**Background**

Bakeries that sell sheet cakes by the slice still portion them by hand. Cream smears, slices vary, and the knife has to be wiped after every few cuts. We want an enclosed ultrasonic cake cutter that one person loads with a tray at a time. It works at 20 kHz.

**Goals**

- Take the bakeries' tray, 600 x 540 x 40 mm, filled to the rim. It should also take 560 x 520 mm trays without new parts.
- Cut along and across the tray, anywhere on the cake.
- Cut to within 1 mm of the tray's base without touching it.
- Portion a tray 8 by 6 in two minutes.
- Press with up to 300 N for frozen layers.
- Rinse and dry its own cutting edge between cuts.
- Seat the tray 750 to 950 mm above the floor.

**Constraints**

- Tray and cake weigh up to 15 kg.
- It stands in a bay 1,800 mm wide and 1,650 mm deep, and rolls through doors 2,000 mm high. Mass is at most 400 kg.
- Supply is 230 V single phase on a 16 A socket, 2,600 W, with 6 bar air, mains water at 3 bar and a floor drain.
- Nobody may reach a moving blade. Any safety distance follows ISO 13855.
- Nothing may drip or flake onto the cake. The machine is wiped down daily with neutral cleaner, not hosed. Loose parts are washed at 50 °C and put back warm into a 20 °C room.
- We build 40 a year, at a works cost of no more than 28,000 euros.
- We are a food machinery builder with general metalworking, plastics, welding and assembly departments. Outside firms supply castings, forgings, mouldings, gears, printed parts, coatings, electronics and catalogue drive parts.

# The design

**Turn the blade, not the cake**

An 8 by 6 grid needs seven cuts one way and five the other. A blade as long as the tray would need several converters, so I take one 250 mm blade and three strokes to a cut. That makes 36 strokes. At about 1.3 s each they take 47 s, which leaves a minute for rinsing.

Something has to turn through 90°. The plate that holds the tray, with room for hands, is 734 x 660 mm, so its corners would sweep a radius of 494 mm. Its centre lies 530 mm behind the front, so it would stay inside there, but to the left it would hit the washing place. The blade turns instead, by 140° each way.

I could also move the tray under a fixed bridge. That moves less mass, but it puts guides and a drive under the cake, where crumbs and syrup fall. I move a bridge over a plain pan. The price is machinery above food, so the Y, X and Z guides are polymer bushes running dry on ground 316 bars. Greased ball rails would be stiffer, but they cost more and can drip. Only the ball screw carries open grease, and it has a drip tray under it.

**Stopping before a hand arrives**

A door would cost two movements per tray and add tracks to clean. I leave the front open behind a light curtain with 14 mm resolution. The gap under it is 12 mm, and a clear apron shuts the front above it.

The curtain then sets the speed and the mass. The bridge with everything on it is about 70 kg, and the motor's rotor adds the equivalent of 8. From 500 mm/s at 1,000 N it brakes in 78 x 0.5 / 1,000 = 39 ms. Curtain, relay and drive add 27 ms. ISO 13855 asks for 2,000 mm/s x 0.066 s = 132 mm. Collars on the Y bars stop the blade's end 155 mm behind the beams, or 154 if the blade stands slightly askew. With a stand 50 mm shallower at the front only 105 would be left, and the collars would have to hold the blade's axis 28 mm short of the cake's front edge. Ten kilograms more would cost another 10 mm, so the carriage and slide plates are aluminium.

**Driving a wide bridge**

The Y bars are 1,070 mm apart, but the bushes on each are only 220 mm apart. Pushed from one side, the bridge could jam, so each side has a belt. Two motors would do it, but the cost aim decides for one motor and a cross shaft, which saves a servo, a gearbox and a drive. With the head at the far left, the shaft carries about 16 N m at peak. Over 886 mm of 19 mm bar that twists it by 0.014 rad, or 0.34 mm at the far belt. The left bushes float 1 mm sideways, because welded brackets are never quite parallel.

A 400 W servo gives 1.27 N m. Through 10:1 and a 47.7 mm pulley that is 532 N, say 480 after losses. Accelerating the 78 kg at 4 m/s² takes 312 N and bush friction about 140. The peak of 1,000 N is 24 N m at the pulley, and the motor coupling bears 32. X moves only 29 kg, but it gets the same motor and gearbox, so there is one spare to stock. Near the motor a short run can lose nearly its belt's whole pull, up to 670 N on Y. So the belts are tensioned to 700 N a run on Y and 600 N on X, and X's peak is limited to 600, or runs would go slack. That puts 1,400 N on each Y pulley, and 2,070 at the peak. With a pair of bearings 20 mm apart and 33 mm beside the belt, the nearer one would carry 5.5 kN at the peak, and a stainless 6004 bears about 4.5 at rest. So their housing reaches to 2 mm from the pulley. The bearings stand 30 mm apart and 23 mm beside the belt, and the nearer one carries 2.5 kN, or 3.7 at the peak.

**Cutting to the tray and no further**

The same size of motor turns a 16 x 10 ball screw directly: 1.27 x 2π / 0.01 = 798 N, or 700 after losses, against the 300 N asked for. The 16 kg slide could drive this screw backwards, so this motor has a brake.

The blade stands 198 mm ahead of the Z rods and 318 mm ahead of the X bars. At 300 N that is 95 N m on the bridge, or 518 N fore and aft on each of two bars 184 mm apart. With 38 mm bars spanning 1,121 mm and taken as simply supported, the edge gives about 2.9 mm. The 28 mm Y bars, spanning 1,012 mm, add up to 0.8 with the head midway. The end plates hold the X bars' ends, so I expect nearer 2 mm in all; how firmly they do is still to be worked out. X bars of 28 mm would give 3.4 times as much. A box beam would be stiffer, but it is harder to clean and heavier to stop.

The controller makes up the rest. It adds a correction taken from the Z motor's current and follows a map of heights taught on the empty tray. A cut ends 0.5 mm over the base, 3.7 mm before the lower collars. Six set screws in the spindle housing's flange level the edge.

**A blade that rings**

Sound runs at about 4,780 m/s in titanium, so half a wave at 20 kHz is 120 mm. The stepped shape brings the blade to 115. I use grade 2, which we stock. At 60 micrometres peak to peak, a plain half-wave bar would see 2π x 20,000 / 4,780 x 30 µm x 103 GPa = 81 MPa, roughly half its fatigue limit. The drawn blade has 85 in its web; what its slots and thread add locally must be worked out before release. Ti-6Al-4V would keep its edge longer.

The 7075 booster is alike at both ends, so its flange lies on the node. There it sits between two O-rings in a hollow steel spindle. The spindle's 66 mm bore clears the 62 mm converter, and thin bearings of 80 x 100 mm carry it. A 100 W servo through 5:1 and a 16:80 belt gives 7 N m. Turning about 0.02 kg m² up to speed in 0.1 s needs 0.6.

At its home on the left the blade dips through a slot in the lid of a 316 trough. Eighteen 1 mm jets at 3 bar pass 13 l/min, and air pipes above them dry the blade as it rises. A 38 mm drain pipe empties the trough; the hose from it to the floor drain is fitted on site.

**Forty a year**

That number pays for no dies or patterns. The stand is sawn 304 box section, TIG welded. Panels are laser cut and folded. Bush blocks are milled, and most round parts are turned. Welding leaves the Y brackets uneven, so the bar blocks are shimmed. Each bush block is set true on its bar first and only then reamed and dowelled to its plate. The tray's holder is routed HDPE on four posts and four pads, located at one post so that it can grow when warm. Cones centre the tray and shift along slots for the smaller one.

Motors, gearboxes, screw, belts, bearings, converter, generator and safety parts are bought. Leads and the cooling hose run through two energy chains under the roof. At the head the converter's lead, air hose and earth wire make two loose turns round it, so they bend as the blade turns and aren't twisted.

The gantry is built on the bench and slid in through the open left side. Then come belts, side walls, the Y drive under its hood, cabinet, cables, curtain and roof. The left wall unscrews for service, and the blade comes out through the front.

**Check**

The model doesn't have the stiffer support that the tray needs yet, nor the catch tray under the X bushes and belt, and both hold up its release.

- Trays: met for both sizes. The stops shift 30 mm, and the smaller tray needs 20.
- Cuts anywhere: met. At the front collars the blade's axis stands over the cake's front edge, it reaches 16 mm past the rear and right ones, and the stand is deep enough to keep the safety distance as well.
- Within 1 mm of the base: missed at 300 N, otherwise to be tested. The weak places are the hand notches in the holder, where the thin tray bridges up to 236 x 120 mm unsupported. The holder itself gives about 1 mm between its pads at 300 N. With the 0.5 mm under the edge that makes 1.5, so more pads and smaller notches, still to be worked out round hands and the tray sensor, must bring the give well under 0.5: the correction for the bridge's 2 mm errs too.
- Two minutes a tray: to be tested; the strokes take about 47 s.
- 300 N: met by the Z drive, with about 2 mm of give to correct. When only one end presses, the O-rings bear 300 N x 125 mm = 37.5 N m. Whether they hold the blade straight is to be worked out before release, then tested.
- 20 kHz: each blade is ground to pitch. Bending and rocking modes lie within 0.4 kHz. The converter shouldn't drive them, which is to be tested on the first one; if it does, the blade's slots must change.
- Rinsing and drying: to be tested.
- Seat height: met, 855 mm.
- 15 kg: met. That is 147 N, or about 18 on each of eight supports.
- Size: met. It is 1,594 mm wide and 1,520 deep with castors swung out, and 1,763 high. The cabinet's door needs about 565 mm more width to swing, so the machine is rolled out of its bay for service.
- Mass: about 357 kg by estimate, to be weighed.
- Supply: to be tested. The rated outputs, 1,300 W of motors, 1,000 of ultrasound and 240 of controls, make 2,540 W. Losses come on top, so with the axes and the blade at full load together it would pass 2,600. The controller therefore drives the blade only while X and Y stand still: 1,740 W before losses, which leaves 860 for them. Water and air come at the 3 and 6 bar given; whether the bakeries' lines pass enough of both is still to be asked.
- Reach and ISO 13855: met by calculation with 22 mm to spare; the stopping time must still be measured on every machine.
- Drips and cleaning: missed for dust, otherwise to be tested in use. The dry guides and the drip tray serve this. Dust worn off the X bushes and belt can still fall on the cake: they need a catch tray below them, which isn't in the model yet.
- Warm parts: to be tested. Over the 835 mm diagonal between its posts the holder grows about 3.8 mm for 30 K. The holes over the rear posts are 28 mm wide, which gives it 6. With 24 mm it would have 4, and a grade that grows more would have to cool first.
- Cost: not costed, so the 28,000 euros stay open until parts and hours are added up. The single Y motor, plain bushes, shared gearmotor and lack of tooling serve it.

design.py (build123d, millimetres) builds the pieces and their assembly, and ends with product, the parts list, where each made piece names the folder of its shop programs. Its other words: bodies: what moves as one, the first standing still; joins: how the copies of a body hold; joints: a tree, each at 0 in the pose drawn; stops: copies that meet at the end of a range; couples: gears, screws, belts and cables; cables: drawn only; order: each copy with the way it comes from, and how far; show: about six seconds of the product at work; carries: the load of its use; yearly: how many are made in a year; spec: the ratings, loads, sizes and flows of such a product; drives: what moves each axis; tools: tool points with their payload; tolerances: datums, sizes and fits that matter, by piece. Part 1 of 6:

FILE: design.py
"""Enclosed ultrasonic cake cutter: a Y-X-Z gantry with a turning 20 kHz blade, a washing trough and a control cabinet."""

import math
from collections import namedtuple
from functools import cache

from build123d import *


RIGHT, LEFT, BACK, FRONT, UP, DOWN = (1, 0, 0), (-1, 0, 0), (0, 1, 0), (0, -1, 0), (0, 0, 1), (0, 0, -1)
SIDES = (-1, 1)

# Stock and standards
TRAY_T, SHEET, PAN_T, GALVANISED, STRAP, THIN, MEDIUM, HEAVY = 1.21, 1.52, 1.9, 2.28, 3.04, 4.76, 9.53, 12.7
POST, TIE, TOP_RAIL, TUBE_WALL, TUBE_R = 63.5, 38.1, 31.75, 2, 4
PITCH = {3: 0.5, 4: 0.7, 5: 0.8, 6: 1, 8: 1.25, 10: 1.5, 12: 1.75, 12.7: 1.27, 16: 1.5}  # 12.7 is 1/2-20 UNF, 16 a gland's thread
CLEAR = {3: 3.4, 4: 4.5, 5: 5.5, 6: 6.6, 8: 9, 10: 11, 12: 13.5, 16: 16.5, 22: 22.3}
LEAD_IN, SLIP, PRESS = 0.5, 0.04, 0.04
RING_GRIP, RIVET_NUT, CLINCH_NUT = 0.02, 7, 5.4  # bearing seats are N7 and k6; holes for an M5 rivet nut and an M4 clinch nut
DOWEL_D, DOWEL_L, DOWEL_FIT, DOWEL_OFFSET = 4, 16, 0.02, 12  # ISO 2338: reamed this much under through both pieces, then opened as much over in the plate
IDLER_BEARING, STUB_BEARING, SCREW_BEARING, SPINDLE_BEARING = (15, 32, 9), (20, 42, 12), (10, 26, 8), (80, 100, 10)  # 6002, 6004, 6000, 6816

# Stand and chamber
HALF_W, FRONT_Y, DEPTH, TOP_Z, PAN_Z = 600, -50, 1360, 1754, 800  # y counts from the cabinet's front; the stand reaches from FRONT_Y to DEPTH
CASTER_H, TIE_Z, RAIL_TOP = 130, 220, 820
INNER, POST_X, MID_Y = HALF_W - POST, HALF_W - POST / 2, (FRONT_Y + DEPTH) / 2
POST_YS = (FRONT_Y + POST / 2, DEPTH - POST / 2)
POST_FOOT = CASTER_H + HEAVY
SPAN_Y = DEPTH - FRONT_Y - 2 * POST
RAIL_Z, TOP_RAIL_Z, UNDER_PAN = RAIL_TOP - POST / 2, TOP_Z - TOP_RAIL / 2, PAN_Z - PAN_T
REAR_BEARER_Y = 1080
PAN_LIP, UPSTAND_Y = 30, FRONT_Y + 66
SPACER = (5.3, 15, 2)  # DIN 7349; pan and crossbar drop into the welded stand with this much room a side, and washers are chosen to fill it
FIT_HALF, WALL_HOLE = INNER - SPACER[2], CLEAR[6]  # the walls' holes are oversize for their M5 screws
RAIL_SCREW_Z, PAN_SCREW_YS = 808, (FRONT_Y + 160, MID_Y, DEPTH - 160)
WALL_SCREW_YS = [MID_Y + side * step for side in SIDES for step in (180, 360, 540)]
WALL_Y, WALL_Z, WALL_OUT = (FRONT_Y + 10, DEPTH - 10), (795, 1750), HALF_W + SHEET
WALL_BOLTS = [(630, 1150), (630, 1195)]
CROSSBAR_Y, EAR_L, EAR_SCREW = 176, 76, 28
GUARD_T, GUARD_Y, GUARD_SCREW_YS = 6, (FRONT_Y + 2, DEPTH), (FRONT_Y + 100, MID_Y, DEPTH - 100)
COVER_EDGE, COVER_Z, COVER_SCREW_ZS = 480, (801, 1752), (1000, 1700)
COVER_RETURN, PLUG_X, PLUG_Z, PLUG_HOLE = 35, 509, 1532, 20
CURTAIN_L, CURTAIN_FOOT, CURTAIN_GAP = 800, 3, 12  # the gap over the pan is narrower than the 14 mm that the curtain sees
CURTAIN_Z = PAN_Z + CURTAIN_GAP + CURTAIN_L / 2
CURTAIN_SCREW_ZS = [CURTAIN_Z + side * (CURTAIN_L / 2 - 100) for side in SIDES]
APRON_HALF, APRON_Z = COVER_EDGE + 20, CURTAIN_Z + CURTAIN_L / 2 + 4
CURTAIN_LEAD_ZS = (860, 700)  # the curtain's lead runs down inside the post

# Belts: HTD 5M
BELT_PITCH, BELT_W, BELT_BACK, PULLEY_TEETH, PITCH_LINE = 5, 25, 1.7, 30, 0.57
GROOVE_W, GROOVE_DEPTH = 3.2, 2.2
PULLEY_R = round(PULLEY_TEETH * BELT_PITCH / math.tau - PITCH_LINE, 1)
PULLEY_W, PULLEY_RIM, IDLER_FLOAT = 31, 54, 0.2
IDLER_WASHER, AXLE_WASHER = (6.4, 18, 1.6), (8.4, 21, 4)  # DIN 9021 and DIN 7349
BELT_OFFSET, CLAMP_L, CLAMP_H, CLAMP_REACH, CLAMP_GROOVES = 25.4, 70, 15.88, 24, 13
CLAMP_SCREWS, CAP_SCREWS = (-14, 14), [(x, y) for x in (-19, 19) for y in (-28, 28)]

# Round guides
BAR_D, X_BAR_D, ROD_D, BAR_SEAT, SAWN_EDGE = 28, 38, 20, 4, 0.2
BAR_BUSH, X_BUSH, ROD_BUSH, BUSH_FLANGE, BLOCK_L = 32, 42, 23, 2, 38
BUSH_GRIP, BUSH_PLAY, BUSH_FLOAT = 0.08, 0.08, 1  # a bush's bore closes by its grip when it is pressed in; the play is what is left after that
BLOCK_FACE, Y_BLOCK_SCREW, X_BLOCK_SCREW, Z_BLOCK_SCREW = 25.4, 20, 11, 13
BUSH_END, COLLAR_L = BLOCK_L / 2 + BUSH_FLANGE, 12

# Servo motors and planetary gearboxes
Servo = namedtuple("Servo", "side length flange pilot circle screw shaft reach")
Gearbox = namedtuple("Gearbox", "servo ratio length pilot spigot circle screw shaft reach key")
SERVO, BRAKE_SERVO, SMALL_SERVO = Servo(60, 110, 8, 50, 70, 5, 14, 30), Servo(60, 145, 8, 50, 70, 5, 14, 30), Servo(40, 90, 6, 30, 46, 4, 8, 25)
GEARBOX, SMALL_GEARBOX = Gearbox(SERVO, 10, 75, 40, 3, 52, 5, 14, 35, 5), Gearbox(SMALL_SERVO, 5, 67, 26, 2, 34, 4, 10, 26, 3)
PLUG_H, PLUG_L, Y_COUPLING, Z_COUPLING = 14, 26, (32, 35), (32, 40)

# Y axis
Y_RANGE = (-514, 30)  # the front collars keep the edge 155 behind the curtain's beams; its axis still reaches the cake's front edge
Y_BAR_X, Y_BAR_Z, Y_BELT_Z = 535, 1289, 1371
Y_IDLER_Y, Y_SHAFT_Y, BAR_BLOCK_YS, Y_BLOCK_YS, Y_CLAMP_Y = 220, 1200, (180, 1192), (890, 1110), 945
BRACKET_X, BRACKET_Z, FRONT_BRACKET_END, REAR_BRACKET_START = HALF_W - MEDIUM, (1250, 1435), 295, 1135
BAR_BLOCK_W, BAR_BLOCK_R, BAR_BLOCK_NECK, BAR_BLOCK_FOOT, BAR_BLOCK_SCREW = 25.4, 23, 38, 12, 29.5
BAR_BLOCK_H, BAR_BLOCK_X = 2 * BAR_BLOCK_SCREW + 13, BRACKET_X - SHEET
TENSIONER_L, TENSIONER_SCREW, TENSION_TRAVEL, JACK_LUG_Y = 110, 38, 8, 281
AXLE_BODY = BRACKET_X - MEDIUM - Y_BAR_X - PULLEY_W / 2
HUB_PILOT, HUB_SPIGOT, HUB_FLANGE, HUB_FLANGE_T, HUB_CIRCLE, HOUSING_L = 64, 4, 88, 8, 76, 38  # long, to bring a bearing close to the pulley
PULLEY_BOSS = BRACKET_X - HOUSING_L - Y_BAR_X - PULLEY_W / 2
STUB_HEAD_X, COUPLING_X, COUPLING_L, CROSS_SHAFT_D = BRACKET_X + HUB_SPIGOT, 460, 80, 19.05
COUPLING_D, COUPLING_HUB, COUPLING_SLIT, COUPLING_SEAT, COUPLING_SCREW_XS = 44, 24, 1.2, 6, (-14, 14)
COUPLING_HUB_ZS = [end * (COUPLING_L - COUPLING_HUB) / 2 for end in SIDES]
SHAFT_GAP = COUPLING_L / 2 - COUPLING_HUB + 1
KEY_W, KEY_L, KEY_DEPTH = 6, 25, 3.5  # DIN 6885 A
LANTERN_L, LANTERN_SEAT = 65, 43
Y_COUPLING_X = HALF_W + LANTERN_L - GEARBOX.reach
HOOD_D, HOOD_L, HOOD_FLANGE, HOOD_CIRCLE = 127, 250, 164, 148
HOOD_VENT, HOOD_INLETS, BUFFER_D, BUFFER_L = 10, range(30, 151, 20), 30, 75
HOOD_END = WALL_OUT + STRAP + HOOD_L + MEDIUM
Y_SWITCH, SWITCH_REACH, SWITCH_L = (1158, 1285), 25.4, 40  # each switch is set 1.5 from its target

# X axis
X_RANGE, HEAD_X = (0, 760), -400
X_BAR_Y, X_BAR_ZS, X_BELT_Y = 1078, (1187, Y_BELT_Z), 1031
X_BELT_Z, X_MOTOR_X, X_IDLER_X = X_BAR_ZS[0], 525, -530
END_PLATE_X = Y_BAR_X + BLOCK_FACE
END_PLATE_OUTLINE = [(860, 1258), (965, 1226), (965, 1141), (1108, 1141), (1108, 1226), (1140, 1258), (1140, 1325), (1105, 1402), (905, 1402), (860, 1325)]
MOUNT_T, MOUNT_H, MOUNT_SCREW, MOUNT_GAP, IDLER_MOUNT_END, X_TENSION_TRAVEL = 25.4, 84, 32, 2.5, 18, 6
MOUNT_Y = X_BELT_Y - PULLEY_W / 2 - MOUNT_GAP - MOUNT_T
X_MOTOR_Y = MOUNT_Y + MOUNT_T - MEDIUM
CARRIAGE_HALF, CARRIAGE_Z, X_BLOCK_X = 110, (1087, 1480), 82
CARRIAGE_BACK = X_BELT_Y - BELT_OFFSET
CARRIAGE_FRONT = CARRIAGE_BACK - HEAVY
X_SWITCH, X_FLAG_Y, X_FLAG_L = (100, 1240), 1025, 110
CARRIAGE_CLAMPS, LEAD_CLAMP_H, LEAD_OFFSET = [(103, z) for z in (1283, 1421, 1456)], 12, 10

# Z axis
Z_RANGE, SCREW_D, SCREW_LEAD = (-162, 32), 16, 10
ROD_X, ROD_Y, Z_BLOCK_ZS = 65, 958, (1296, 1402)
Z_PLATE_HALF, Z_PLATE_SCREW_XS, Z_PLATE_DOWEL_XS = 86, (-78, -63, 63, 78), (-52, 52)
Z_BOTTOM, Z_TOP = CARRIAGE_Z[0] + HEAVY, CARRIAGE_Z[1] - HEAVY
SUPPORT_PILOT, SUPPORT_DEPTH, SUPPORT_CIRCLE, SUPPORT_FLANGE = 36, 17, 44, 10  # FK12 support unit
NUT_D, NUT_CIRCLE, NUT_FLANGE, NUT_Z, NUT_HOLDER_H, NUT_HOLDER_SCREW, NUT_HOLDER_DOWEL = 28, 38, 10, 1332, 31.75, 22, 10  # DIN 69051 nut
PILLARS, Z_MOTOR_Z, Z_COUPLING_Z = [(x, y) for x in (-42, 42) for y in (-24, 24)], 1560, 1529
PILLAR_D, PILLAR_BORE, Z_SWITCH_Y = 12.7, 6.6, -32
DRIP_HALF, DRIP_FRONT, DRIP_Z, DRIP_H, DRIP_SCREWS = 75, 915, 1045, 25, [(x, 1097) for x in (-30, 30)]

# Tower and head cover
TOWER_HALF, TOWER_FRONT, TOWER_Z, WINDOW_HALF, WINDOW_TOP = 55, 905, (1481, 1712), 44, 1566
MOTOR_PLATE_MID = Z_MOTOR_Z - MEDIUM / 2
TOWER_SCREW_YS = (918, 996)
TOWER_BACK_SCREWS = [(-30, 1452), (30, 1452), (-15, MOTOR_PLATE_MID), (15, MOTOR_PLATE_MID)]
TOWER_GLANDS = [(26, 1501), (-26, 1501), (26, 1532), (-26, 1532), (38, 1688)]
HEAD_HALF, HEAD_FRONT, HEAD_REAR, HEAD_Z = 102.5, 660, 940, (1229, 1450)
HEAD_RETURN = 40  # the brake can't fold both sides so deep: the left one is welded on

# Energy chains: both lie on their sides in trays under the roof, just below the crossbar's level; fixed end first
CHAIN_R, CHAIN_D, CHAIN_LIFT, CHAIN_SPARE = 60, 34, 4, 15
CHAIN_END, CHAIN_WINDOW, CHAIN_END_SCREWS = (40, 36, 38), (20, 26), (-10, 10)
Y_TRAY_X, Y_TRAY_Y, Y_TRAY_Z, Y_LANES, Y_CHAIN_ENDS = 444, (640, 1294), 1680, (578, 578 - 2 * CHAIN_R), (700, 1170)
X_TRAY_X, X_TRAY_Y, X_TRAY_Z, X_LANES, X_CHAIN_ENDS = -550, (1082, 1248), 1675, (1226, 1226 - 2 * CHAIN_R), (0, HEAD_X - 30)
Y_CHAIN_Z, X_CHAIN_Z = Y_TRAY_Z + CHAIN_END[2] / 2, X_TRAY_Z + CHAIN_END[2] / 2
CHAIN_TAB_X, CHAIN_ARM_Z = Y_LANES[1] - CHAIN_END[1] / 2, X_TRAY_Z + CHAIN_LIFT + CHAIN_END[2] + THIN
UPRIGHT_W, UPRIGHT_YS, UPRIGHT_ZS, UPRIGHT_TIP = 90, (972, 1110), (1346, 1410, 1640), 400
UPRIGHT_SCREWS = [(985, 1358), (1045, 1385)]

# Slide and C axis
C_RANGE, BLADE_Y = (-140, 140), 760
SLIDE_HALF, SLIDE_Z, SLIDE_BACK = HEAD_HALF - SHEET, (1240, 1421), ROD_Y - BLOCK_FACE
SLIDE_FRONT = SLIDE_BACK - HEAVY
SHELF_Z, SHELF_SCREW_XS = 1345, (-70, -30, 30, 70)
SHELF_TOP, SHELF_MID = SHELF_Z + MEDIUM, SHELF_Z + MEDIUM / 2
GUSSET_X, GUSSET_SCREW_YS, GUSSET_SCREW_ZS = 92, (810, 885), (1262, 1310)
HEAD_SCREWS = [(740, SHELF_MID), (SLIDE_BACK - HEAVY / 2, 1400)]
BARREL_PILOT, BARREL_SPIGOT, BARREL_CIRCLE, BARREL_FLANGE_T, BARREL_BOTTOM = 106, 3, 122, 8, 1237
LEVELLING_ANGLE, LEVELLING_L = 10, 10  # a levelling screw stands close beside each housing screw, so that the bearing seat stays round
SPINDLE_BORE, SPINDLE_TOP, SPINDLE_FLANGE, RING_T, RING_CIRCLE, C_PULLEY_CIRCLE = 66, 1360, 106, 8, 93, 73
C_TEETH, C_CENTRES, C_MOTOR_ANGLE, C_BELT_W, C_PULLEY_Z = (16, 80), 105, 225, 9, (1359, 1373)
C_TENSION_TRAVEL, SPINDLE_SHIM = 4, 0.3
C_RADII = [round(teeth * BELT_PITCH / math.tau - PITCH_LINE, 1) for teeth in C_TEETH]
C_MOTOR = (C_CENTRES * math.cos(math.radians(C_MOTOR_ANGLE)), C_CENTRES * math.sin(math.radians(C_MOTOR_ANGLE)))
C_LEAD, NOZZLE, NOZZLE_STUD, TEE_BRANCH, TEE_H = (-87, 5), (78, -68), 18, (22, 30), 48
STOP_PIN_D, STOP_PIN_L, STOP_PIN_R, SLIDE_CLAMP = 8, 32, 72, (-20, 1408)

# Acoustic stack. Blade and booster are each half a wave long for their own shapes: together they ring at 20.1 kHz, with the booster's flange
# on a node. The next mode that the converter drives lies at 18.4; bending and rocking modes, which it doesn't drive, lie within 0.4 kHz.
# The blade's gain is 4.5, from 13 micrometres peak to peak at the converter to 60 at the edge.
EDGE_Z, BLADE_H, BOOSTER_L, CONVERTER_L, STUD_D, STUD_L, STUD_THREAD = 1015, 115, 140, 230, 12.7, 30, 18
BLADE_W, BLADE_BACK, BLADE_SHOULDER, BLADE_R, BLADE_WEB, BLADE_LAND, BLADE_BEVEL = 250, 36, 30, 30, 6.35, 0.2, 7
BLADE_SLOT_XS, BLADE_SLOT_W, BLADE_SLOT = (-84, -32, 32, 84), 8, (-75, -20)
BOOSTER_TIP, BOOSTER_BELLY, BOOSTER_NECK, BOOSTER_TAPER = 38, 50, 25, 12
NODE_D, NODE_T, NODE_CHAMFER, NODE_GAP, NODE_RING = 75, 10, 3.5, 0.5, (70, 3)  # the flange floats between two O-rings, squeezed 16%
NODE_RING_Z, NODE_PIN_D, NODE_PIN_L, NODE_PIN_R = 1.3, 3, 14, 30.5
CONVERTER_PORT_H, AIR_INLET, AIR_EXHAUST, CONVERTER_EARTH = 192, (-23, 0), (0, 23), (0, -23)
BLADE_TOP = EDGE_Z + BLADE_H
BOOSTER_TOP, NODE_SEAT = BLADE_TOP + BOOSTER_L, NODE_T + 2 * NODE_GAP
NODE_Z = BLADE_TOP + (BOOSTER_L - NODE_SEAT) / 2

# Washing trough
TROUGH_Y, TROUGH_TOP, TROUGH_BOTTOM, TROUGH_HALF, TROUGH_FLOOR, TROUGH_SLOPE = (485, 1000), 988, 848, 65, 25, 60
TROUGH_KNEE = TROUGH_BOTTOM + (TROUGH_HALF - TROUGH_FLOOR) * math.tan(math.radians(TROUGH_SLOPE))
TROUGH_MID, TROUGH_L = sum(TROUGH_Y) / 2, TROUGH_Y[1] - TROUGH_Y[0]
LID_HALF, LID_H, LID_SLOT_W, LID_SLOT_Y = 76, 11, 42, (525, 915)
LEG_T, LEG_W, LEG_TOP, LEG_FOOT, LEG_SCREWS = THIN, 95, 905, 40, [(x, -26) for x in (-28, 28)]
LASER_X, LASER_SCREW_ZS, LASER_T = -20, (870, 892), 12
PIPE_D, PIPE_WALL, PIPE_TAIL, PIPES = 12.7, 1.5, 25, [(x, z) for z in (935, 965) for x in (-42, 42)]  # water below, air above
JET_YS, JET_D = [BLADE_Y + 30 * k for k in range(-4, 5)], 1
DRAIN_D, DRAIN_Y, DRAIN_END, DRAIN_GROMMET = 38.1, 950, 720, 46
VALVE_XS, VALVE_Z, VALVE_SCREW, VALVE_PORT, VALVE_PLATE = (-470, -370, -270, -130), 660, 36, 18, (440, 190)  # water, drying, cooling, regulator
WATER_INLET, HOSE_D, COOLING_HOSE_D = 19, 8, 6  # the core of G1/2, and the hoses' outsides
VALVE_PLATE_X, VALVE_PLATE_Y = (VALVE_XS[0] + VALVE_XS[-1]) / 2, REAR_BEARER_Y + TIE / 2
VALVE_FACE = VALVE_PLATE_Y + THIN
PAN_GLANDS = [(x + side * VALVE_PORT, VALVE_FACE + 28) for x in VALVE_XS[:2] for side in SIDES] + [(HEAD_X - 62, 540)]

# Holder and tray
HOLDER_X, HOLDER_Y, HOLDER_Z, HOLDER_SIZE, HOLDER_T = 50, 480, 835, (734, 660), 20
END_NOTCH, SIDE_NOTCH, HOLDER_TOP = (236, 150), (110, 150), HOLDER_Z + HOLDER_T
SUPPORT_XS, SUPPORT_YS, SUPPORT_D, PIN_D, PIN_H = (-322, 322), (-266, 266), 50, 16, 10
TRAY_Y, TRAY_SIZE, TRAY_H, CAKE_H = 510, (600, 540), 40, 40
STOP_X, STOP_D, STOP_TIP, STOP_FOOT, STOP_H, STOP_TRAVEL, TRAY_PLAY = 171, 30, 10, 3, 28, 30, 1
STOP_YS = [TRAY_Y - HOLDER_Y + side * (TRAY_SIZE[1] + TRAY_PLAY + STOP_D) / 2 for side in SIDES]
SIDE_STOPS = [(side * (TRAY_SIZE[0] + TRAY_PLAY + STOP_D) / 2, -136) for side in SIDES]
DATUM_D, DATUM_H, TRAY_SENSOR_Y = 35, 25, 275
PAD_XS, PAD_YS, PAD_D, HOLDER_GROWTH = (-150, 150), (-120, 120), 38.1, 12

# Cabinet
CABINET_X, CABINET_Z = (WALL_OUT, 857), (780, TOP_Z)
CABINET_D = 650
CABINET_IN, CABINET_MID_Z = WALL_OUT + SHEET, sum(CABINET_Z) / 2
PANEL_X, PANEL_Z, PANEL_SIZE, PANEL_CUT = 729, 1652, (214, 158), (197, 141)
BUTTON_Z, BUTTON_XS, LEGEND_T = 1509, (PANEL_X - 72, PANEL_X, PANEL_X + 72), 1
FRAME_RIM, DOOR_GAP, DOOR_LIP, GASKET_W, GASKET_H, GASKET_WALL, GASKET_GAP = 35, 4.5, 8.5, 12, 9.5, 1, 8
FRAME_X = CABINET_X[1] - SHEET - GASKET_GAP - THIN
RIB, RIB_L, RIB_ZS = 20, 566, (825, 1690)
HINGE_OUT, HINGE_IN, HINGE_ZS = 4, 3, (900, CABINET_MID_Z, 1634)
HINGE = (CABINET_X[1] + HINGE_OUT, CABINET_D - HINGE_IN)
BUFFER_TIP = Vector(HOOD_END + BUFFER_L, Y_SHAFT_Y - BUFFER_D / 2) - Vector(HINGE)
DOOR_SWING = round(90 + math.degrees(math.atan2(BUFFER_TIP.Y, BUFFER_TIP.X) + math.asin(HINGE_OUT / BUFFER_TIP.length)), 2)
LATCH_Y, LATCH_ZS, ISOLATOR_Z = 60, (960, CABINET_MID_Z, 1560), 1480
VENT, FAN_Y, OUTLET_Z = 92, 130, 1650
ROOF_GLANDS = [(358 + 36 * k, 1704) for k in range(7)]
REAR_GLAND_ZS, REAR_GLAND_X = (1270, 1220), 815
FLOOR_GLANDS = [(x, y) for y in (300, 380, 460, 540, 220) for x in (770, 810)]
BOSS_H, BOSSES = 12, [(y, z) for y in (65, 585) for z in (870, 1650)]
BACKPLATE_Y, BACKPLATE_Z = (45, 605), (850, 1670)
BACKPLATE_X = CABINET_IN + BOSS_H
PLATE_FACE = BACKPLATE_X + GALVANISED

# On the backplate: width, height and depth, then where each stands
DRIVE, DRIVE_YS, DRIVE_Z = (45, 160, 150), (120, 180, 240, 300), 1530
GENERATOR, GENERATOR_AT, EAR_T, EAR_OUT = (120, 300, 170), (480, 1460), 3, 8
SOCKETS = {"mains": (-0.2, 0.3), "bus": (-0.2, 0), "output": (-0.2, -0.3), "safety": (0.2, 0.3), "logic": (0.2, 0)}  # as parts of the front
DIN_L, DIN_Y, DIN_ZS, DIN_SCREW = 480, 325, (1190, 1010), 228
CONTROLLER, SAFETY_RELAY, CONTACTOR, SUPPLY = (140, 100, 75), (67.5, 100, 115), (45, 78, 90), (60, 125, 115)
TERMINALS, BREAKER, MAINS_FILTER = (130, 55, 45), (36, 88, 70), (50, 100, 70)
CONTROLLER_Y, SAFETY_RELAY_Y, CONTACTOR_YS, SUPPLY_Y, TERMINALS_Y, BREAKER_YS, FILTER_Y = 180, 290, (350, 400), 480, 190, (480, 430), 350
BOARD_SIZE, BOARD_T, BOARD_AT, BOARD_STANDOFF = (90, 60), 1.6, (200, 1345), 10
BOARD_HOLES = [(x, y) for x in (-40, 40) for y in (-25, 25)]
BOARD_TERMINALS = {"supply": (-24, 23), "inputs": (12, 23), "brake": (-27, -23), "water": (-9, -23), "drying": (9, -23), "cooling": (27, -23)}
EARTH_STUD, FLOOR_EARTH, DOOR_EARTH, MAINS_PLUG = (560, 930), (690, 580), (560, 900), (770, 900)
BRIDGE_EARTH, CARRIAGE_EARTH = (945, 1255), (42, 0)  # on the right end plate and the Z motor plate
SLIDE_EARTH, STACK_EARTH = (-74, 38), (-55, 125)  # under and on the shelf


# Features that many pieces share


def aim(point, way, across=None):
    """A place whose z axis points along way."""
    return Location(Plane(tuple(point), x_dir=across or (BACK if abs(Vector(way).X) > 0.9 else RIGHT), z_dir=way))


def outward(side):
    return (side, 0, 0)


def circle_of(diameter, count, start=0, z=0, centre=(0, 0)):
    turns = [math.radians(start + 360 * k / count) for k in range(count)]
    return [(centre[0] + diameter / 2 * math.cos(t), centre[1] + diameter / 2 * math.sin(t), z) for t in turns]


def block(x, y, z, mode=Mode.ADD):
    with Locations((min(x), min(y), min(z))):
        Box(abs(x[1] - x[0]), abs(y[1] - y[0]), abs(z[1] - z[0]), align=Align.MIN, mode=mode)


def barrel(d, z0, z1, mode=Mode.ADD):
    with Locations((0, 0, (z0 + z1) / 2)):
        Cylinder(d / 2, abs(z1 - z0), mode=mode)


def boss(points, way, d, height):
    with Locations(*[aim(p, way) for p in points]):
        Cylinder(d / 2, height, align=(Align.CENTER, Align.CENTER, Align.MIN))


def drill(points, way, d, depth):
    """Holes into the face that looks along way."""
    with Locations(*[aim(p, way) for p in points]):
        Cylinder(d / 2, depth, align=(Align.CENTER, Align.CENTER, Align.MAX), mode=Mode.SUBTRACT)


def sink(points, way, d, mouth):
    with Locations(*[aim(p, way) for p in points]):
        Cone(d / 2, mouth / 2, (mouth - d) / 2, align=(Align.CENTER, Align.CENTER, Align.MAX), mode=Mode.SUBTRACT)


def tap(points, way, m, depth):
    """A blind thread, drilled two and a half pitches deeper."""
    drill(points, way, m, depth)
    drill(points, way, round(m - PITCH[m], 1), depth + 2.5 * PITCH[m])


def seat(points, way, d, depth):
    """A bored seat with its lead-in."""
    drill(points, way, d, depth)
    sink(points, way, d, d + 2 * LEAD_IN)


def bearing_seat(bearing):
    return bearing[1] - RING_GRIP, bearing[2]


def dowel_seats(points, way):
    """Blind, and tight on their dowels."""
    drill(points, way, DOWEL_D - DOWEL_FIT, DOWEL_L / 2 + 2)


def countersink(points, way, m, depth):
    """For an ISO 10642 head."""
    drill(points, way, CLEAR[m], depth)
    sink(points, way, CLEAR[m], 2.24 * m)


def slot(points, z0, z1, travel, width, rotation=0):
    with BuildSketch() as slots:
        with Locations(*[p[:2] for p in points]):
            SlotCenterToCenter(travel, width, rotation=rotation)
    along_z(slots.sketch, z0, z1, Mode.SUBTRACT)


def box_section(w, h):
    with BuildSketch() as section:
        RectangleRounded(w, h, TUBE_R)
        RectangleRounded(w - 2 * TUBE_WALL, h - 2 * TUBE_WALL, TUBE_R - TUBE_WALL, mode=Mode.SUBTRACT)
    return section.sketch


def panel(u, v, radius):
    """A rectangle between limits, with round corners."""
    with BuildSketch() as outline:
        with Locations((sum(u) / 2, sum(v) / 2)):
            RectangleRounded(abs(u[1] - u[0]), abs(v[1] - v[0]), radius)
    return outline.sketch


def folded(points, t):
    """The section of a sheet whose outside follows the points, counter-clockwise; each bend has an inside radius of t."""
    points = [Vector(p) for p in points]
    ways = [(b - a).normalized() for a, b in zip(points, points[1:])]
    normals = [Vector(-way.Y, way.X) for way in ways]
    mitres = [normals[0], *[(a + b) / (1 + a.dot(b)) for a, b in zip(normals, normals[1:])], normals[-1]]
    inside = [p + mitre * t for p, mitre in zip(points, mitres)]
    with BuildSketch() as section:
        Polygon(*points, *inside[::-1], align=None)
        for k in range(1, len(points) - 1):
            radii = (2 * t, t) if ways[k - 1].cross(ways[k]).Z > 0 else (t, 2 * t)
            for corner, radius in zip((points[k], inside[k]), radii):
                fillet(section.vertices().sort_by_distance(corner)[0], radius)
    return section.sketch


def half_section(*steps, bore=(), edge=LEAD_IN):
    """Half of a turned piece from (diameter, z from, z to) steps, outside and in the bore, with its outer corners chamfered."""
    inner = bore or [(0, steps[0][1], steps[-1][2])]
    corners = [Vector(d / 2, z) for d, *zs in steps for z in zs] + [Vector(d / 2, z) for d, *zs in inner for z in zs][::-1]
    with BuildSketch() as section:
        Polygon(*corners, align=None)
        for before, corner, after in zip(corners[-1:] + corners, corners, corners[1:] + corners[:1]):
            roomy = min((corner - before).length, (after - corner).length) > 2 * edge
            if edge and roomy and corner.X and (corner - before).cross(after - corner).Z > 0:
                chamfer(section.vertices().sort_by_distance(corner)[0], edge)
    return Plane.XZ * section.sketch


def along_x(sketch, x0, x1, mode=Mode.ADD):
    """Extrudes a sketch drawn in y and z."""
    extrude(Plane.YZ.offset(x0) * sketch, amount=x1 - x0, dir=RIGHT, mode=mode)


def along_y(sketch, y0, y1, mode=Mode.ADD):
    """Extrudes a sketch drawn in x and z."""
    extrude(Plane.XZ.offset(-y0) * sketch, amount=y1 - y0, dir=BACK, mode=mode)


def along_z(sketch, z0, z1, mode=Mode.ADD):
    extrude(Plane.XY.offset(z0) * sketch, amount=z1 - z0, dir=UP, mode=mode)


def open_box(w, d, h, t):
    """A sheet tray on z = 0, its four sides folded up."""
    along_y(folded([(-w / 2, h), (-w / 2, 0), (w / 2, 0), (w / 2, h)], t), -d / 2 + 2 * t, d / 2 - 2 * t)
    along_x(folded([(-d / 2, h), (-d / 2, 0), (d / 2, 0), (d / 2, h)], t), -w / 2 + 2 * t, w / 2 - 2 * t)


def belt_grooves(radius, teeth):
    with BuildSketch() as grooves:
        with PolarLocations(radius + 4 - GROOVE_DEPTH, teeth):
            SlotOverall(8, GROOVE_W)
    return grooves.sketch


# Stand and chamber


def make_rear_post():
    with BuildPart() as post:
        extrude(box_section(POST, POST), amount=TOP_Z - PAN_T - POST_FOOT)
    return post.part


def make_front_post():
    with BuildPart() as post:
        add(make_rear_post())
        drill([(-POST / 2, 0, z - POST_FOOT) for z in (*COVER_SCREW_ZS, *CURTAIN_SCREW_ZS)], LEFT, RIVET_NUT, TUBE_WALL)
        drill([(-POST / 2, 0, z - POST_FOOT) for z in CURTAIN_LEAD_ZS], LEFT, 13, TUBE_WALL)
    return post.part


def make_post_cap():
    with BuildPart() as cap:
        with BuildSketch():
            RectangleRounded(POST, POST, TUBE_R)
        extrude(amount=PAN_T)
    return cap.part


def make_foot_plate():
    with BuildPart() as plate:
        with BuildSketch():
            RectangleRounded(POST, POST, TUBE_R)
        extrude(amount=HEAVY)
        drill([(0, 0, HEAVY)], UP, 12, HEAVY)
    return plate.part


def make_side_rail():
    with BuildPart() as rail:
        along_y(box_section(POST, POST), -SPAN_Y / 2, SPAN_Y / 2)
        drill([(-POST / 2, y - MID_Y, RAIL_SCREW_Z - RAIL_Z) for y in PAN_SCREW_YS], LEFT, RIVET_NUT, TUBE_WALL)
        drill([(POST / 2, y - MID_Y, RAIL_SCREW_Z - RAIL_Z) for y in WALL_SCREW_YS], RIGHT, RIVET_NUT, TUBE_WALL)
    return rail.part


def make_cross_rail():
    with BuildPart() as rail:
        along_x(box_section(POST, POST), -INNER, INNER)
    return rail.part


def make_cross_tie():
    with BuildPart() as tie:
        along_x(box_section(TIE, TIE), -INNER, INNER)
    return tie.part


def make_bearer():  # carries two of the holder's supports
    with BuildPart() as bearer:
        add(make_cross_tie())
        drill([(HOLDER_X + x, 0, TIE / 2) for x in SUPPORT_XS], UP, CLEAR[8], TUBE_WALL)
        drill([(HOLDER_X + x, 0, -TIE / 2) for x in SUPPORT_XS], DOWN, 15, TUBE_WALL)
    return bearer.part


def make_side_tie():
    with BuildPart() as tie:
        along_y(box_section(TIE, TIE), -SPAN_Y / 2, SPAN_Y / 2)
    return tie.part


def top_rail(side):
    with BuildPart() as rail:
        along_y(box_section(POST, TOP_RAIL), -SPAN_Y / 2, SPAN_Y / 2)
        drill([(side * POST / 2, y - MID_Y, 0) for y in WALL_SCREW_YS], outward(side), RIVET_NUT, TUBE_WALL)
        drill([(-side * POST / 2, CROSSBAR_Y + end * EAR_SCREW - MID_Y, 0) for end in SIDES], outward(-side), RIVET_NUT, TUBE_WALL)
        drill([(0, y - MID_Y, TOP_RAIL / 2) for y in GUARD_SCREW_YS], UP, RIVET_NUT, TUBE_WALL)
    return rail.part


def make_left_top_rail():
    return top_rail(-1)


def make_right_top_rail():
    return top_rail(1)


def make_rear_top_rail():
    with BuildPart() as rail:
        along_x(box_section(POST, TOP_RAIL), -INNER, INNER)
    return rail.part


def make_crossbar():
    with BuildPart() as bar:
        along_x(box_section(TOP_RAIL, TOP_RAIL), THIN - FIT_HALF, FIT_HALF - THIN)
    return bar.part


def make_crossbar_ear():
    with BuildPart() as ear:
        with BuildSketch(Plane.YZ):
            RectangleRounded(EAR_L, TOP_RAIL, 3)
            with GridLocations(2 * EAR_SCREW, 0, 2, 1):
                Circle(CLEAR[5] / 2, mode=Mode.SUBTRACT)
        extrude(amount=THIN / 2, both=True)
    return ear.part


def leg_screw_points():
    return [(HEAD_X + x, end + way * y) for end, way in zip(TROUGH_Y, (1, -1)) for x, y in LEG_SCREWS]


def make_pan():
    """Its top is z = 0. The front edge folds down over the rail, the other three stand up."""
    rear, rise, flat = DEPTH - POST, RAIL_TOP - PAN_Z, FIT_HALF - 2 * PAN_T
    with BuildPart() as pan:
        along_x(folded([(FRONT_Y + PAN_T, -PAN_LIP), (FRONT_Y + PAN_T, -PAN_T), (rear, -PAN_T), (rear, rise)], PAN_T), -flat, flat)
        along_y(folded([(-FIT_HALF, rise), (-FIT_HALF, -PAN_T), (FIT_HALF, -PAN_T), (FIT_HALF, rise)], PAN_T), UPSTAND_Y, rear - 2 * PAN_T)
        for side in SIDES:
            drill([(side * FIT_HALF, y, RAIL_SCREW_Z - PAN_Z) for y in PAN_SCREW_YS], outward(side), CLEAR[5], PAN_T)
        drill([(HOLDER_X + x, HOLDER_Y + y, 0) for x in SUPPORT_XS for y in SUPPORT_YS], UP, CLEAR[8], PAN_T)
        drill([(x, y, 0) for x, y in leg_screw_points()], UP, CLEAR[6], PAN_T)
        drill([(x, y, 0) for x, y in PAN_GLANDS], UP, CLEAR[16], PAN_T)
        drill([(HEAD_X, DRAIN_Y, 0)], UP, DRAIN_GROMMET, PAN_T)
        drill([(HOLDER_X, TRAY_SENSOR_Y, 0)], UP, 30.5, PAN_T)
    return pan.part


def wall_screw_points():
    return [(y, z) for y in WALL_SCREW_YS for z in (RAIL_SCREW_Z, TOP_RAIL_Z)]


def make_left_wall():
    """A service panel: the gantry goes in from this side."""
    with BuildPart() as wall:
        along_x(panel(WALL_Y, (0, WALL_Z[1] - WALL_Z[0]), 3), 0, SHEET)
        drill([(0, y, z - WALL_Z[0]) for y, z in wall_screw_points()], LEFT, WALL_HOLE, SHEET)
        drill([(0, y, z - WALL_Z[0]) for y, z in WALL_BOLTS], LEFT, CLEAR[6], SHEET)
    return wall.part


def hub_points(diameter, start):
    """Four places (y, z) round the Y drive's axis."""
    return [p[:2] for p in circle_of(diameter, 4, start, centre=(Y_SHAFT_Y, Y_BELT_Z))]


def make_right_wall():
    with BuildPart() as wall:
        add(make_left_wall())
        drill([(0, Y_SHAFT_Y, Y_BELT_Z - WALL_Z[0])], LEFT, HUB_FLANGE + 2, SHEET)
        drill([(0, y, z - WALL_Z[0]) for y, z in hub_points(HOOD_CIRCLE, 45)], LEFT, CLEAR[6], SHEET)
        drill([(0, y, z - WALL_Z[0]) for y, z in ROOF_GLANDS], LEFT, CLEAR[16], SHEET)
        drill([(0, Y_SWITCH[0], Y_SWITCH[1] - WALL_Z[0])], LEFT, 18, SHEET)
    return wall.part


def make_rear_wall():
    with BuildPart() as wall:
        along_y(panel((10 - HALF_W, HALF_W - 10), (0, WALL_Z[1] - WALL_Z[0]), 3), 0, SHEET)
    return wall.part


def make_right_curtain_cover():
    """A channel with its web on the post, open toward the chamber."""
    reach, foot = COVER_EDGE - INNER, COVER_Z[0]
    with BuildPart() as cover:
        along_z(folded([(reach, -POST / 2), (0, -POST / 2), (0, POST / 2), (-COVER_RETURN, POST / 2)], SHEET), 0, COVER_Z[1] - foot)
        drill([(0, 0, z - foot) for z in (*COVER_SCREW_ZS, *CURTAIN_SCREW_ZS)], RIGHT, CLEAR[5], SHEET)
        drill([(0, 0, CURTAIN_LEAD_ZS[0] - foot)], RIGHT, 15, SHEET)
        drill([(PLUG_X - INNER, -POST / 2, PLUG_Z - foot)], FRONT, PLUG_HOLE, SHEET)
    return cover.part


def make_left_curtain_cover():
    return mirror(make_right_curtain_cover(), about=Plane.YZ)


def make_top_guard():
    with BuildPart() as guard:
        along_z(panel((-HALF_W + 10, HALF_W - 10), (0, GUARD_Y[1] - GUARD_Y[0] - 10), 10), 0, GUARD_T)
        drill([(side * POST_X, y - GUARD_Y[0], GUARD_T) for side in SIDES for y in GUARD_SCREW_YS], UP, 7, GUARD_T)
    return guard.part


def make_guard_apron():  # clear like the roof that it hangs from; it shuts the front above the curtain's top beam
    with BuildPart() as apron:
        along_z(panel((-APRON_HALF, APRON_HALF), (0, TOP_Z - APRON_Z), 2), 0, GUARD_T)
    return apron.part


# Y axis


def make_front_bracket():
    """Its origin is on the idler's axis."""
    face = MEDIUM / 2
    with BuildPart() as bracket:
        along_x(panel((FRONT_Y + POST - Y_IDLER_Y, FRONT_BRACKET_END - Y_IDLER_Y), [z - Y_BELT_Z for z in BRACKET_Z], 3), -face, face)
        drill([(face, end * TENSIONER_SCREW, 0) for end in SIDES], RIGHT, 6, MEDIUM)
        drill([(face, BAR_BLOCK_YS[0] - Y_IDLER_Y, Y_BAR_Z + end * BAR_BLOCK_SCREW - Y_BELT_Z) for end in SIDES], RIGHT, 6, MEDIUM)
    return bracket.part


def make_rear_bracket():
    """Its origin is on the drive's axis."""
    face = MEDIUM / 2
    bar_block = [(BAR_BLOCK_YS[1], Y_BAR_Z + end * BAR_BLOCK_SCREW) for end in SIDES]
    with BuildPart() as bracket:
        along_x(panel((REAR_BRACKET_START - Y_SHAFT_Y, DEPTH - POST - Y_SHAFT_Y), [z - Y_BELT_Z for z in BRACKET_Z], 3), -face, face)
        drill([(face, 0, 0)], RIGHT, HUB_PILOT, MEDIUM)
        threads = [*bar_block, *hub_points(HUB_CIRCLE, 0), *hub_points(HUB_CIRCLE, 45), *hub_points(HOOD_CIRCLE, 45)]
        drill([(face, y - Y_SHAFT_Y, z - Y_BELT_Z) for y, z in threads], RIGHT, 6, MEDIUM)
        drill([(face, Y_SWITCH[0] - Y_SHAFT_Y, Y_SWITCH[1] - Y_BELT_Z)], RIGHT, 8, MEDIUM)
    return bracket.part


def make_bar_block():
    """Lies flat: the bar runs along z and the foot looks along +x."""
    reach, half = BAR_BLOCK_X - Y_BAR_X, BAR_BLOCK_W / 2
    with BuildPart() as support:
        with BuildSketch() as outline:
            with Locations(((reach - BAR_BLOCK_R) / 2, 0)):
                Rectangle(reach + BAR_BLOCK_R, BAR_BLOCK_NECK)
            fillet(outline.vertices().group_by(Axis.X)[0], 12)
            with Locations((reach - BAR_BLOCK_FOOT / 2, 0)):
                Rectangle(BAR_BLOCK_FOOT, BAR_BLOCK_H)
            fillet([v for v in outline.vertices() if abs(v.X - reach + BAR_BLOCK_FOOT) < 0.1 and abs(v.Y) < BAR_BLOCK_SCREW], 5)
        extrude(amount=half, both=True)
        seat([(0, 0, half)], UP, BAR_D + SLIP, BAR_BLOCK_W)
        screws = [(reach - BAR_BLOCK_FOOT, end * BAR_BLOCK_SCREW, 0) for end in SIDES]
        drill(screws, LEFT, CLEAR[6], BAR_BLOCK_FOOT)
        drill([(-BAR_BLOCK_R, 0, 0)], LEFT, 6, BAR_BLOCK_R)
    return support.part


def make_bar_shim():  # its gauge is chosen at assembly, to bring the bars parallel on the welded brackets
    with BuildPart() as shim:
        with BuildSketch():
            RectangleRounded(BAR_BLOCK_W, BAR_BLOCK_H, 2)
            with GridLocations(0, 2 * BAR_BLOCK_SCREW, 1, 2):
                Circle(CLEAR[6] / 2, mode=Mode.SUBTRACT)
        extrude(amount=SHEET)
    return shim.part


def make_y_bar():
    with BuildPart() as bar:
        revolve(half_section((BAR_D, 0, BAR_BLOCK_YS[1] - BAR_BLOCK_YS[0] + BAR_BLOCK_W), edge=1), Axis.Z)
    return bar.part


def make_tensioner():
    with BuildPart() as plate:
        with BuildSketch():
            RectangleRounded(TENSIONER_L, 40, 6)
            with GridLocations(2 * TENSIONER_SCREW, 0, 2, 1):
                SlotCenterToCenter(TENSION_TRAVEL, 7, mode=Mode.SUBTRACT)
        extrude(amount=MEDIUM)
        countersink([(0, 0, 0)], DOWN, 8, MEDIUM)
    return plate.part


def make_jack_lug():  # its set screw pushes the tensioner, and holds it there
    with BuildPart() as lug:
        along_z(panel((-MEDIUM / 2, MEDIUM), (-15, 15), 1), 0, MEDIUM)
        drill([(0, 0, 0)], DOWN, 5, MEDIUM)
    return lug.part


def axle(*foot):
    """Its shoulder is z = 0; beyond it the idler's bearings are left a little end float."""
    tip = PULLEY_W + IDLER_FLOAT
    with BuildPart() as pin:
        revolve(half_section(*foot, (IDLER_BEARING[0], 0, tip)), Axis.Z)
        tap([(0, 0, foot[0][1])], DOWN, 8, 18)
        tap([(0, 0, tip)], UP, 6, 16)
    return pin.part


def make_y_axle():
    return axle((25, -AXLE_BODY, -2), (19, -2, 0))


def make_x_axle():
    return axle((IDLER_BEARING[0], 1 - MOUNT_GAP - MOUNT_T, -MOUNT_GAP), (25, -MOUNT_GAP, -0.6), (19, -0.6, 0))


def make_stub_housing():
    """Its flange lies on z = 0 and its spigot enters the bracket."""
    outer, width = bearing_seat(STUB_BEARING)
    with BuildPart() as housing:
        revolve(half_section((HUB_PILOT - SLIP, -HUB_SPIGOT, 0), (HUB_FLANGE, 0, HUB_FLANGE_T), (54, HUB_FLANGE_T, HOUSING_L),
                             bore=[(outer, -HUB_SPIGOT, width - HUB_SPIGOT), (36, width - HUB_SPIGOT, HOUSING_L - width),
                                   (outer, HOUSING_L - width, HOUSING_L)]), Axis.Z)
        drill(circle_of(HUB_CIRCLE, 4, 0, HUB_FLANGE_T), UP, CLEAR[6], HUB_FLANGE_T)
    return housing.part


def stub(*outer_end):
    """A pulley shaft; z runs outward from the belt's middle."""
    shoulder, head = -PULLEY_W / 2 - 1, STUB_HEAD_X - Y_BAR_X
    with BuildPart() as shaft:
        revolve(half_section((CROSS_SHAFT_D, COUPLING_X + SHAFT_GAP - Y_BAR_X, shoulder), (STUB_BEARING[0], shoulder, head), *outer_end), Axis.Z)
        with BuildSketch(Plane.YZ.offset(STUB_BEARING[0] / 2 - KEY_DEPTH)):
            SlotOverall(KEY_L, KEY_W, rotation=90)
        extrude(amount=KEY_W, mode=Mode.SUBTRACT)
    return shaft.part


def make_idle_stub():
    return stub((25, STUB_HEAD_X - Y_BAR_X, HALF_W - 1 - Y_BAR_X))


def make_drive_stub():
    neck = Y_COUPLING_X - Y_COUPLING[1] / 2 - 1 - Y_BAR_X
    return stub((25, STUB_HEAD_X - Y_BAR_X, neck), (GEARBOX.shaft, neck, Y_COUPLING_X - 2 - Y_BAR_X))


def make_cross_shaft():
    with BuildPart() as shaft:
        revolve(half_section((CROSS_SHAFT_D, SHAFT_GAP - COUPLING_X, COUPLING_X - SHAFT_GAP)), Axis.Z)
    return shaft.part


def make_lantern():  # stands the Y gearbox off the wall, round its coupling
    with BuildPart() as lantern:
        revolve(half_section((HUB_PILOT - SLIP, -HUB_SPIGOT, 0), (HUB_FLANGE, 0, HUB_FLANGE_T), (HUB_PILOT, HUB_FLANGE_T, LANTERN_L),
                             bore=[(GEARBOX.pilot, -HUB_SPIGOT, LANTERN_L)]), Axis.Z)
        drill(circle_of(HUB_CIRCLE, 4, 45, HUB_FLANGE_T), UP, CLEAR[6], HUB_FLANGE_T)
        drill(circle_of(GEARBOX.circle, 4, 0, -HUB_SPIGOT), DOWN, CLEAR[5], LANTERN_L + HUB_SPIGOT)
        drill(circle_of(GEARBOX.circle, 4, 0, -HUB_SPIGOT), DOWN, 9.5, LANTERN_L + HUB_SPIGOT - LANTERN_SEAT)
        key_way = Vector(1, 1, 0).normalized()
        with Locations(aim(key_way * HUB_PILOT / 2 + Vector(0, 0, Y_COUPLING_X - HALF_W - 12), key_way, UP)):
            Hole(7, HUB_PILOT / 2)  # lets a key reach the coupling's screw
    return lantern.part


def make_hood_tube():
    with BuildPart() as tube:
        with BuildSketch():
            Circle(HOOD_D / 2)
            Circle(HOOD_D / 2 - TUBE_WALL, mode=Mode.SUBTRACT)
        extrude(amount=HOOD_L)
        drill([(0, -HOOD_D / 2, z) for z in HOOD_INLETS], FRONT, HOOD_VENT, 2 * TUBE_WALL)  # cooling air comes in underneath
    return tube.part


def make_hood_flange():
    with BuildPart() as flange:
        with BuildSketch():
            Circle(HOOD_FLANGE / 2)
            Circle(HOOD_D / 2 - 5, mode=Mode.SUBTRACT)
            with PolarLocations(HOOD_CIRCLE / 2, 4, 45):
                Circle(CLEAR[6] / 2, mode=Mode.SUBTRACT)
        extrude(amount=STRAP)
    return flange.part


def hood_gland_point():
    return circle_of(2 * (SERVO.side / 2 + PLUG_H / 2), 1, 225)[0]


def make_hood_cap():
    with BuildPart() as cap:
        with BuildSketch():
            Circle(HOOD_D / 2)
            for y, length in ((23, 84), (43, 48)):
                with Locations((0, y)):
                    SlotOverall(length, HOOD_VENT, mode=Mode.SUBTRACT)
        extrude(amount=MEDIUM)
        drill([hood_gland_point()], DOWN, 16, MEDIUM)
        drill([(0, 0, 0)], DOWN, 8, MEDIUM)
    return cap.part

# Bridge


def end_plate(side):
    """Its inner face is x = 0, and its origin lies on the upper bar's axis."""
    inward, out = outward(-side), side * HEAVY

    def on(x, places):
        return [(x, y - X_BAR_Y, z - X_BAR_ZS[1]) for y, z in places]

    bars = [(X_BAR_Y, z) for z in X_BAR_ZS]
    with BuildPart() as plate:
        with BuildSketch() as outline:
            Polygon(*[p[1:] for p in on(0, END_PLATE_OUTLINE)], align=None)
            fillet(outline.vertices(), 10)
            with Locations(on(0, [(1000, 1315)])[0][1:]):
                SlotOverall(140, 56, mode=Mode.SUBTRACT)
        along_x(outline.sketch, *sorted((0, out)))
        drill(on(0, bars), inward, CLEAR[12], HEAVY)
        seat(on(0, bars), inward, X_BAR_D + SLIP, BAR_SEAT)
        dowels = [(y + end * DOWEL_OFFSET, Y_BAR_Z - side * end * Y_BLOCK_SCREW) for y in Y_BLOCK_YS for end in SIDES]
        drill(on(0, dowels), inward, DOWEL_D + DOWEL_FIT, HEAVY)
        drill(on(0, [(y, Y_BAR_Z + end * Y_BLOCK_SCREW) for y in Y_BLOCK_YS for end in SIDES]), inward, CLEAR[6], HEAVY)
        drill(on(0, [(Y_CLAMP_Y + y, Y_BELT_Z + PULLEY_R - CLAMP_H / 2) for y in CLAMP_SCREWS]), inward, CLEAR[5], HEAVY)
        drill(on(0, [(MOUNT_Y + MOUNT_T / 2, X_BELT_Z + end * MOUNT_SCREW) for end in SIDES]), inward, CLEAR[8], HEAVY)
        drill(on(0, UPRIGHT_SCREWS + [(X_FLAG_Y, X_SWITCH[1]), BRIDGE_EARTH] * (side > 0)), inward, 6, HEAVY)
    return plate.part


def make_left_end_plate():
    return end_plate(-1)


def make_right_end_plate():
    return end_plate(1)


def guide_bar(d, length, m, thread, edge):
    with BuildPart() as bar:
        revolve(half_section((d, 0, length), edge=edge), Axis.Z)
        tap([(0, 0, 0)], DOWN, m, thread)
        tap([(0, 0, length)], UP, m, thread)
    return bar.part


def make_x_bar():
    return guide_bar(X_BAR_D, 2 * (END_PLATE_X + BAR_SEAT), 12, 25, SAWN_EDGE)


def bush_block(bore, screw, *flank):
    """The bar runs along z, between two flanks with these corners; the block is screwed and dowelled on by its +x face."""
    face = flank[-1][0]
    with BuildPart() as housing:
        with BuildSketch() as outline:
            Polygon(*[(x, -y) for x, y in flank], *flank[::-1], align=None)
            fillet([v for v in outline.vertices() if v.X < face - 1], 8)
        extrude(amount=BLOCK_L / 2, both=True)
        seat([(0, 0, BLOCK_L / 2)], UP, bore, BLOCK_L)
        tap([(face, end * screw, 0) for end in SIDES], RIGHT, 6, 14)
        dowel_seats([(face, end * screw, end * DOWEL_OFFSET) for end in SIDES], RIGHT)
    return housing.part


def make_y_block():
    return bush_block(BAR_BUSH, Y_BLOCK_SCREW, (-21, 26), (BLOCK_FACE, 26))


def make_x_block():
    """Its neck passes between the teeth of the belt's two runs."""
    return bush_block(X_BUSH, X_BLOCK_SCREW, (-26, 26), (10, 26), (30, 19), (X_BAR_Y - CARRIAGE_BACK, 19))


def make_z_block():
    return bush_block(ROD_BUSH, Z_BLOCK_SCREW, (-19, 19), (BLOCK_FACE, 19))


def clamp_groove_ys():
    return [(k - (CLAMP_GROOVES - 1) / 2) * BELT_PITCH for k in range(CLAMP_GROOVES)]


def make_belt_clamp():
    """The belt runs along y over z = 0, its teeth in the grooves."""
    with BuildPart() as clamp:
        along_z(panel((-CLAMP_REACH, BELT_OFFSET), (-CLAMP_L / 2, CLAMP_L / 2), 2), -CLAMP_H, 0)
        with BuildSketch():
            with Locations(*[(0, y) for y in clamp_groove_ys()]):
                SlotCenterToCenter(BELT_W, GROOVE_W)
        extrude(amount=-GROOVE_DEPTH, mode=Mode.SUBTRACT)
        drill([(x, y, 0) for x, y in CAP_SCREWS], UP, 4, CLAMP_H)
        tap([(BELT_OFFSET, y, -CLAMP_H / 2) for y in CLAMP_SCREWS], RIGHT, 5, 14)
    return clamp.part


def make_clamp_cap():
    with BuildPart() as cap:
        with BuildSketch():
            RectangleRounded(2 * CLAMP_REACH + 2, CLAMP_L, 3)
            with Locations(*CAP_SCREWS):
                Circle(CLEAR[4] / 2, mode=Mode.SUBTRACT)
        extrude(amount=STRAP)
    return cap.part


def x_mount(edge, end):
    """A block that is bolted to an end plate by its face at x = edge; the belt runs over its top."""
    with BuildPart() as mount:
        along_z(panel((edge, end), (-MOUNT_H / 2, MOUNT_H / 2), 2), 0, MOUNT_T)
        tap([(edge, side * MOUNT_SCREW, MOUNT_T / 2) for side in SIDES], outward(math.copysign(1, edge)), 8, 14)
    return mount.part


def make_x_motor_mount():
    sunk = X_MOTOR_Y - MOUNT_Y
    with BuildPart() as mount:
        add(x_mount(END_PLATE_X - X_MOTOR_X, -38))
        for d, depth in ((SERVO.side + 1, sunk), (GEARBOX.pilot + SLIP, sunk + GEARBOX.spigot + 0.5), (22, MOUNT_T)):
            drill([(0, 0, 0)], DOWN, d, depth)
        countersink(circle_of(GEARBOX.circle, 4, 45, MOUNT_T), UP, 5, MEDIUM)
    return mount.part


def make_x_idler_mount():  # a set screw pushes the axle along its slot to tension the belt
    with BuildPart() as mount:
        add(x_mount(-END_PLATE_X - X_IDLER_X, IDLER_MOUNT_END))
        slot([(0, 0)], 0, MOUNT_T, X_TENSION_TRAVEL, IDLER_BEARING[0] + 0.2)
        drill([(IDLER_MOUNT_END, 0, MOUNT_T / 2)], RIGHT, 6, IDLER_MOUNT_END)
    return mount.part


# Trays for the energy chains


def make_y_chain_tray():  # an angle on the wall, which is x = 0; the chain slides on z = 0
    screws = [(Y_LANES[0] - HALF_W, Y_CHAIN_ENDS[0] + y - Y_TRAY_Y[0], 0) for y in CHAIN_END_SCREWS]
    with BuildPart() as tray:
        along_y(folded([(Y_TRAY_X - HALF_W, -SHEET), (0, -SHEET), (0, CHAIN_END[2])], SHEET), 0, Y_TRAY_Y[1] - Y_TRAY_Y[0])
        drill(screws, UP, CLEAR[4], SHEET)
    return tray.part
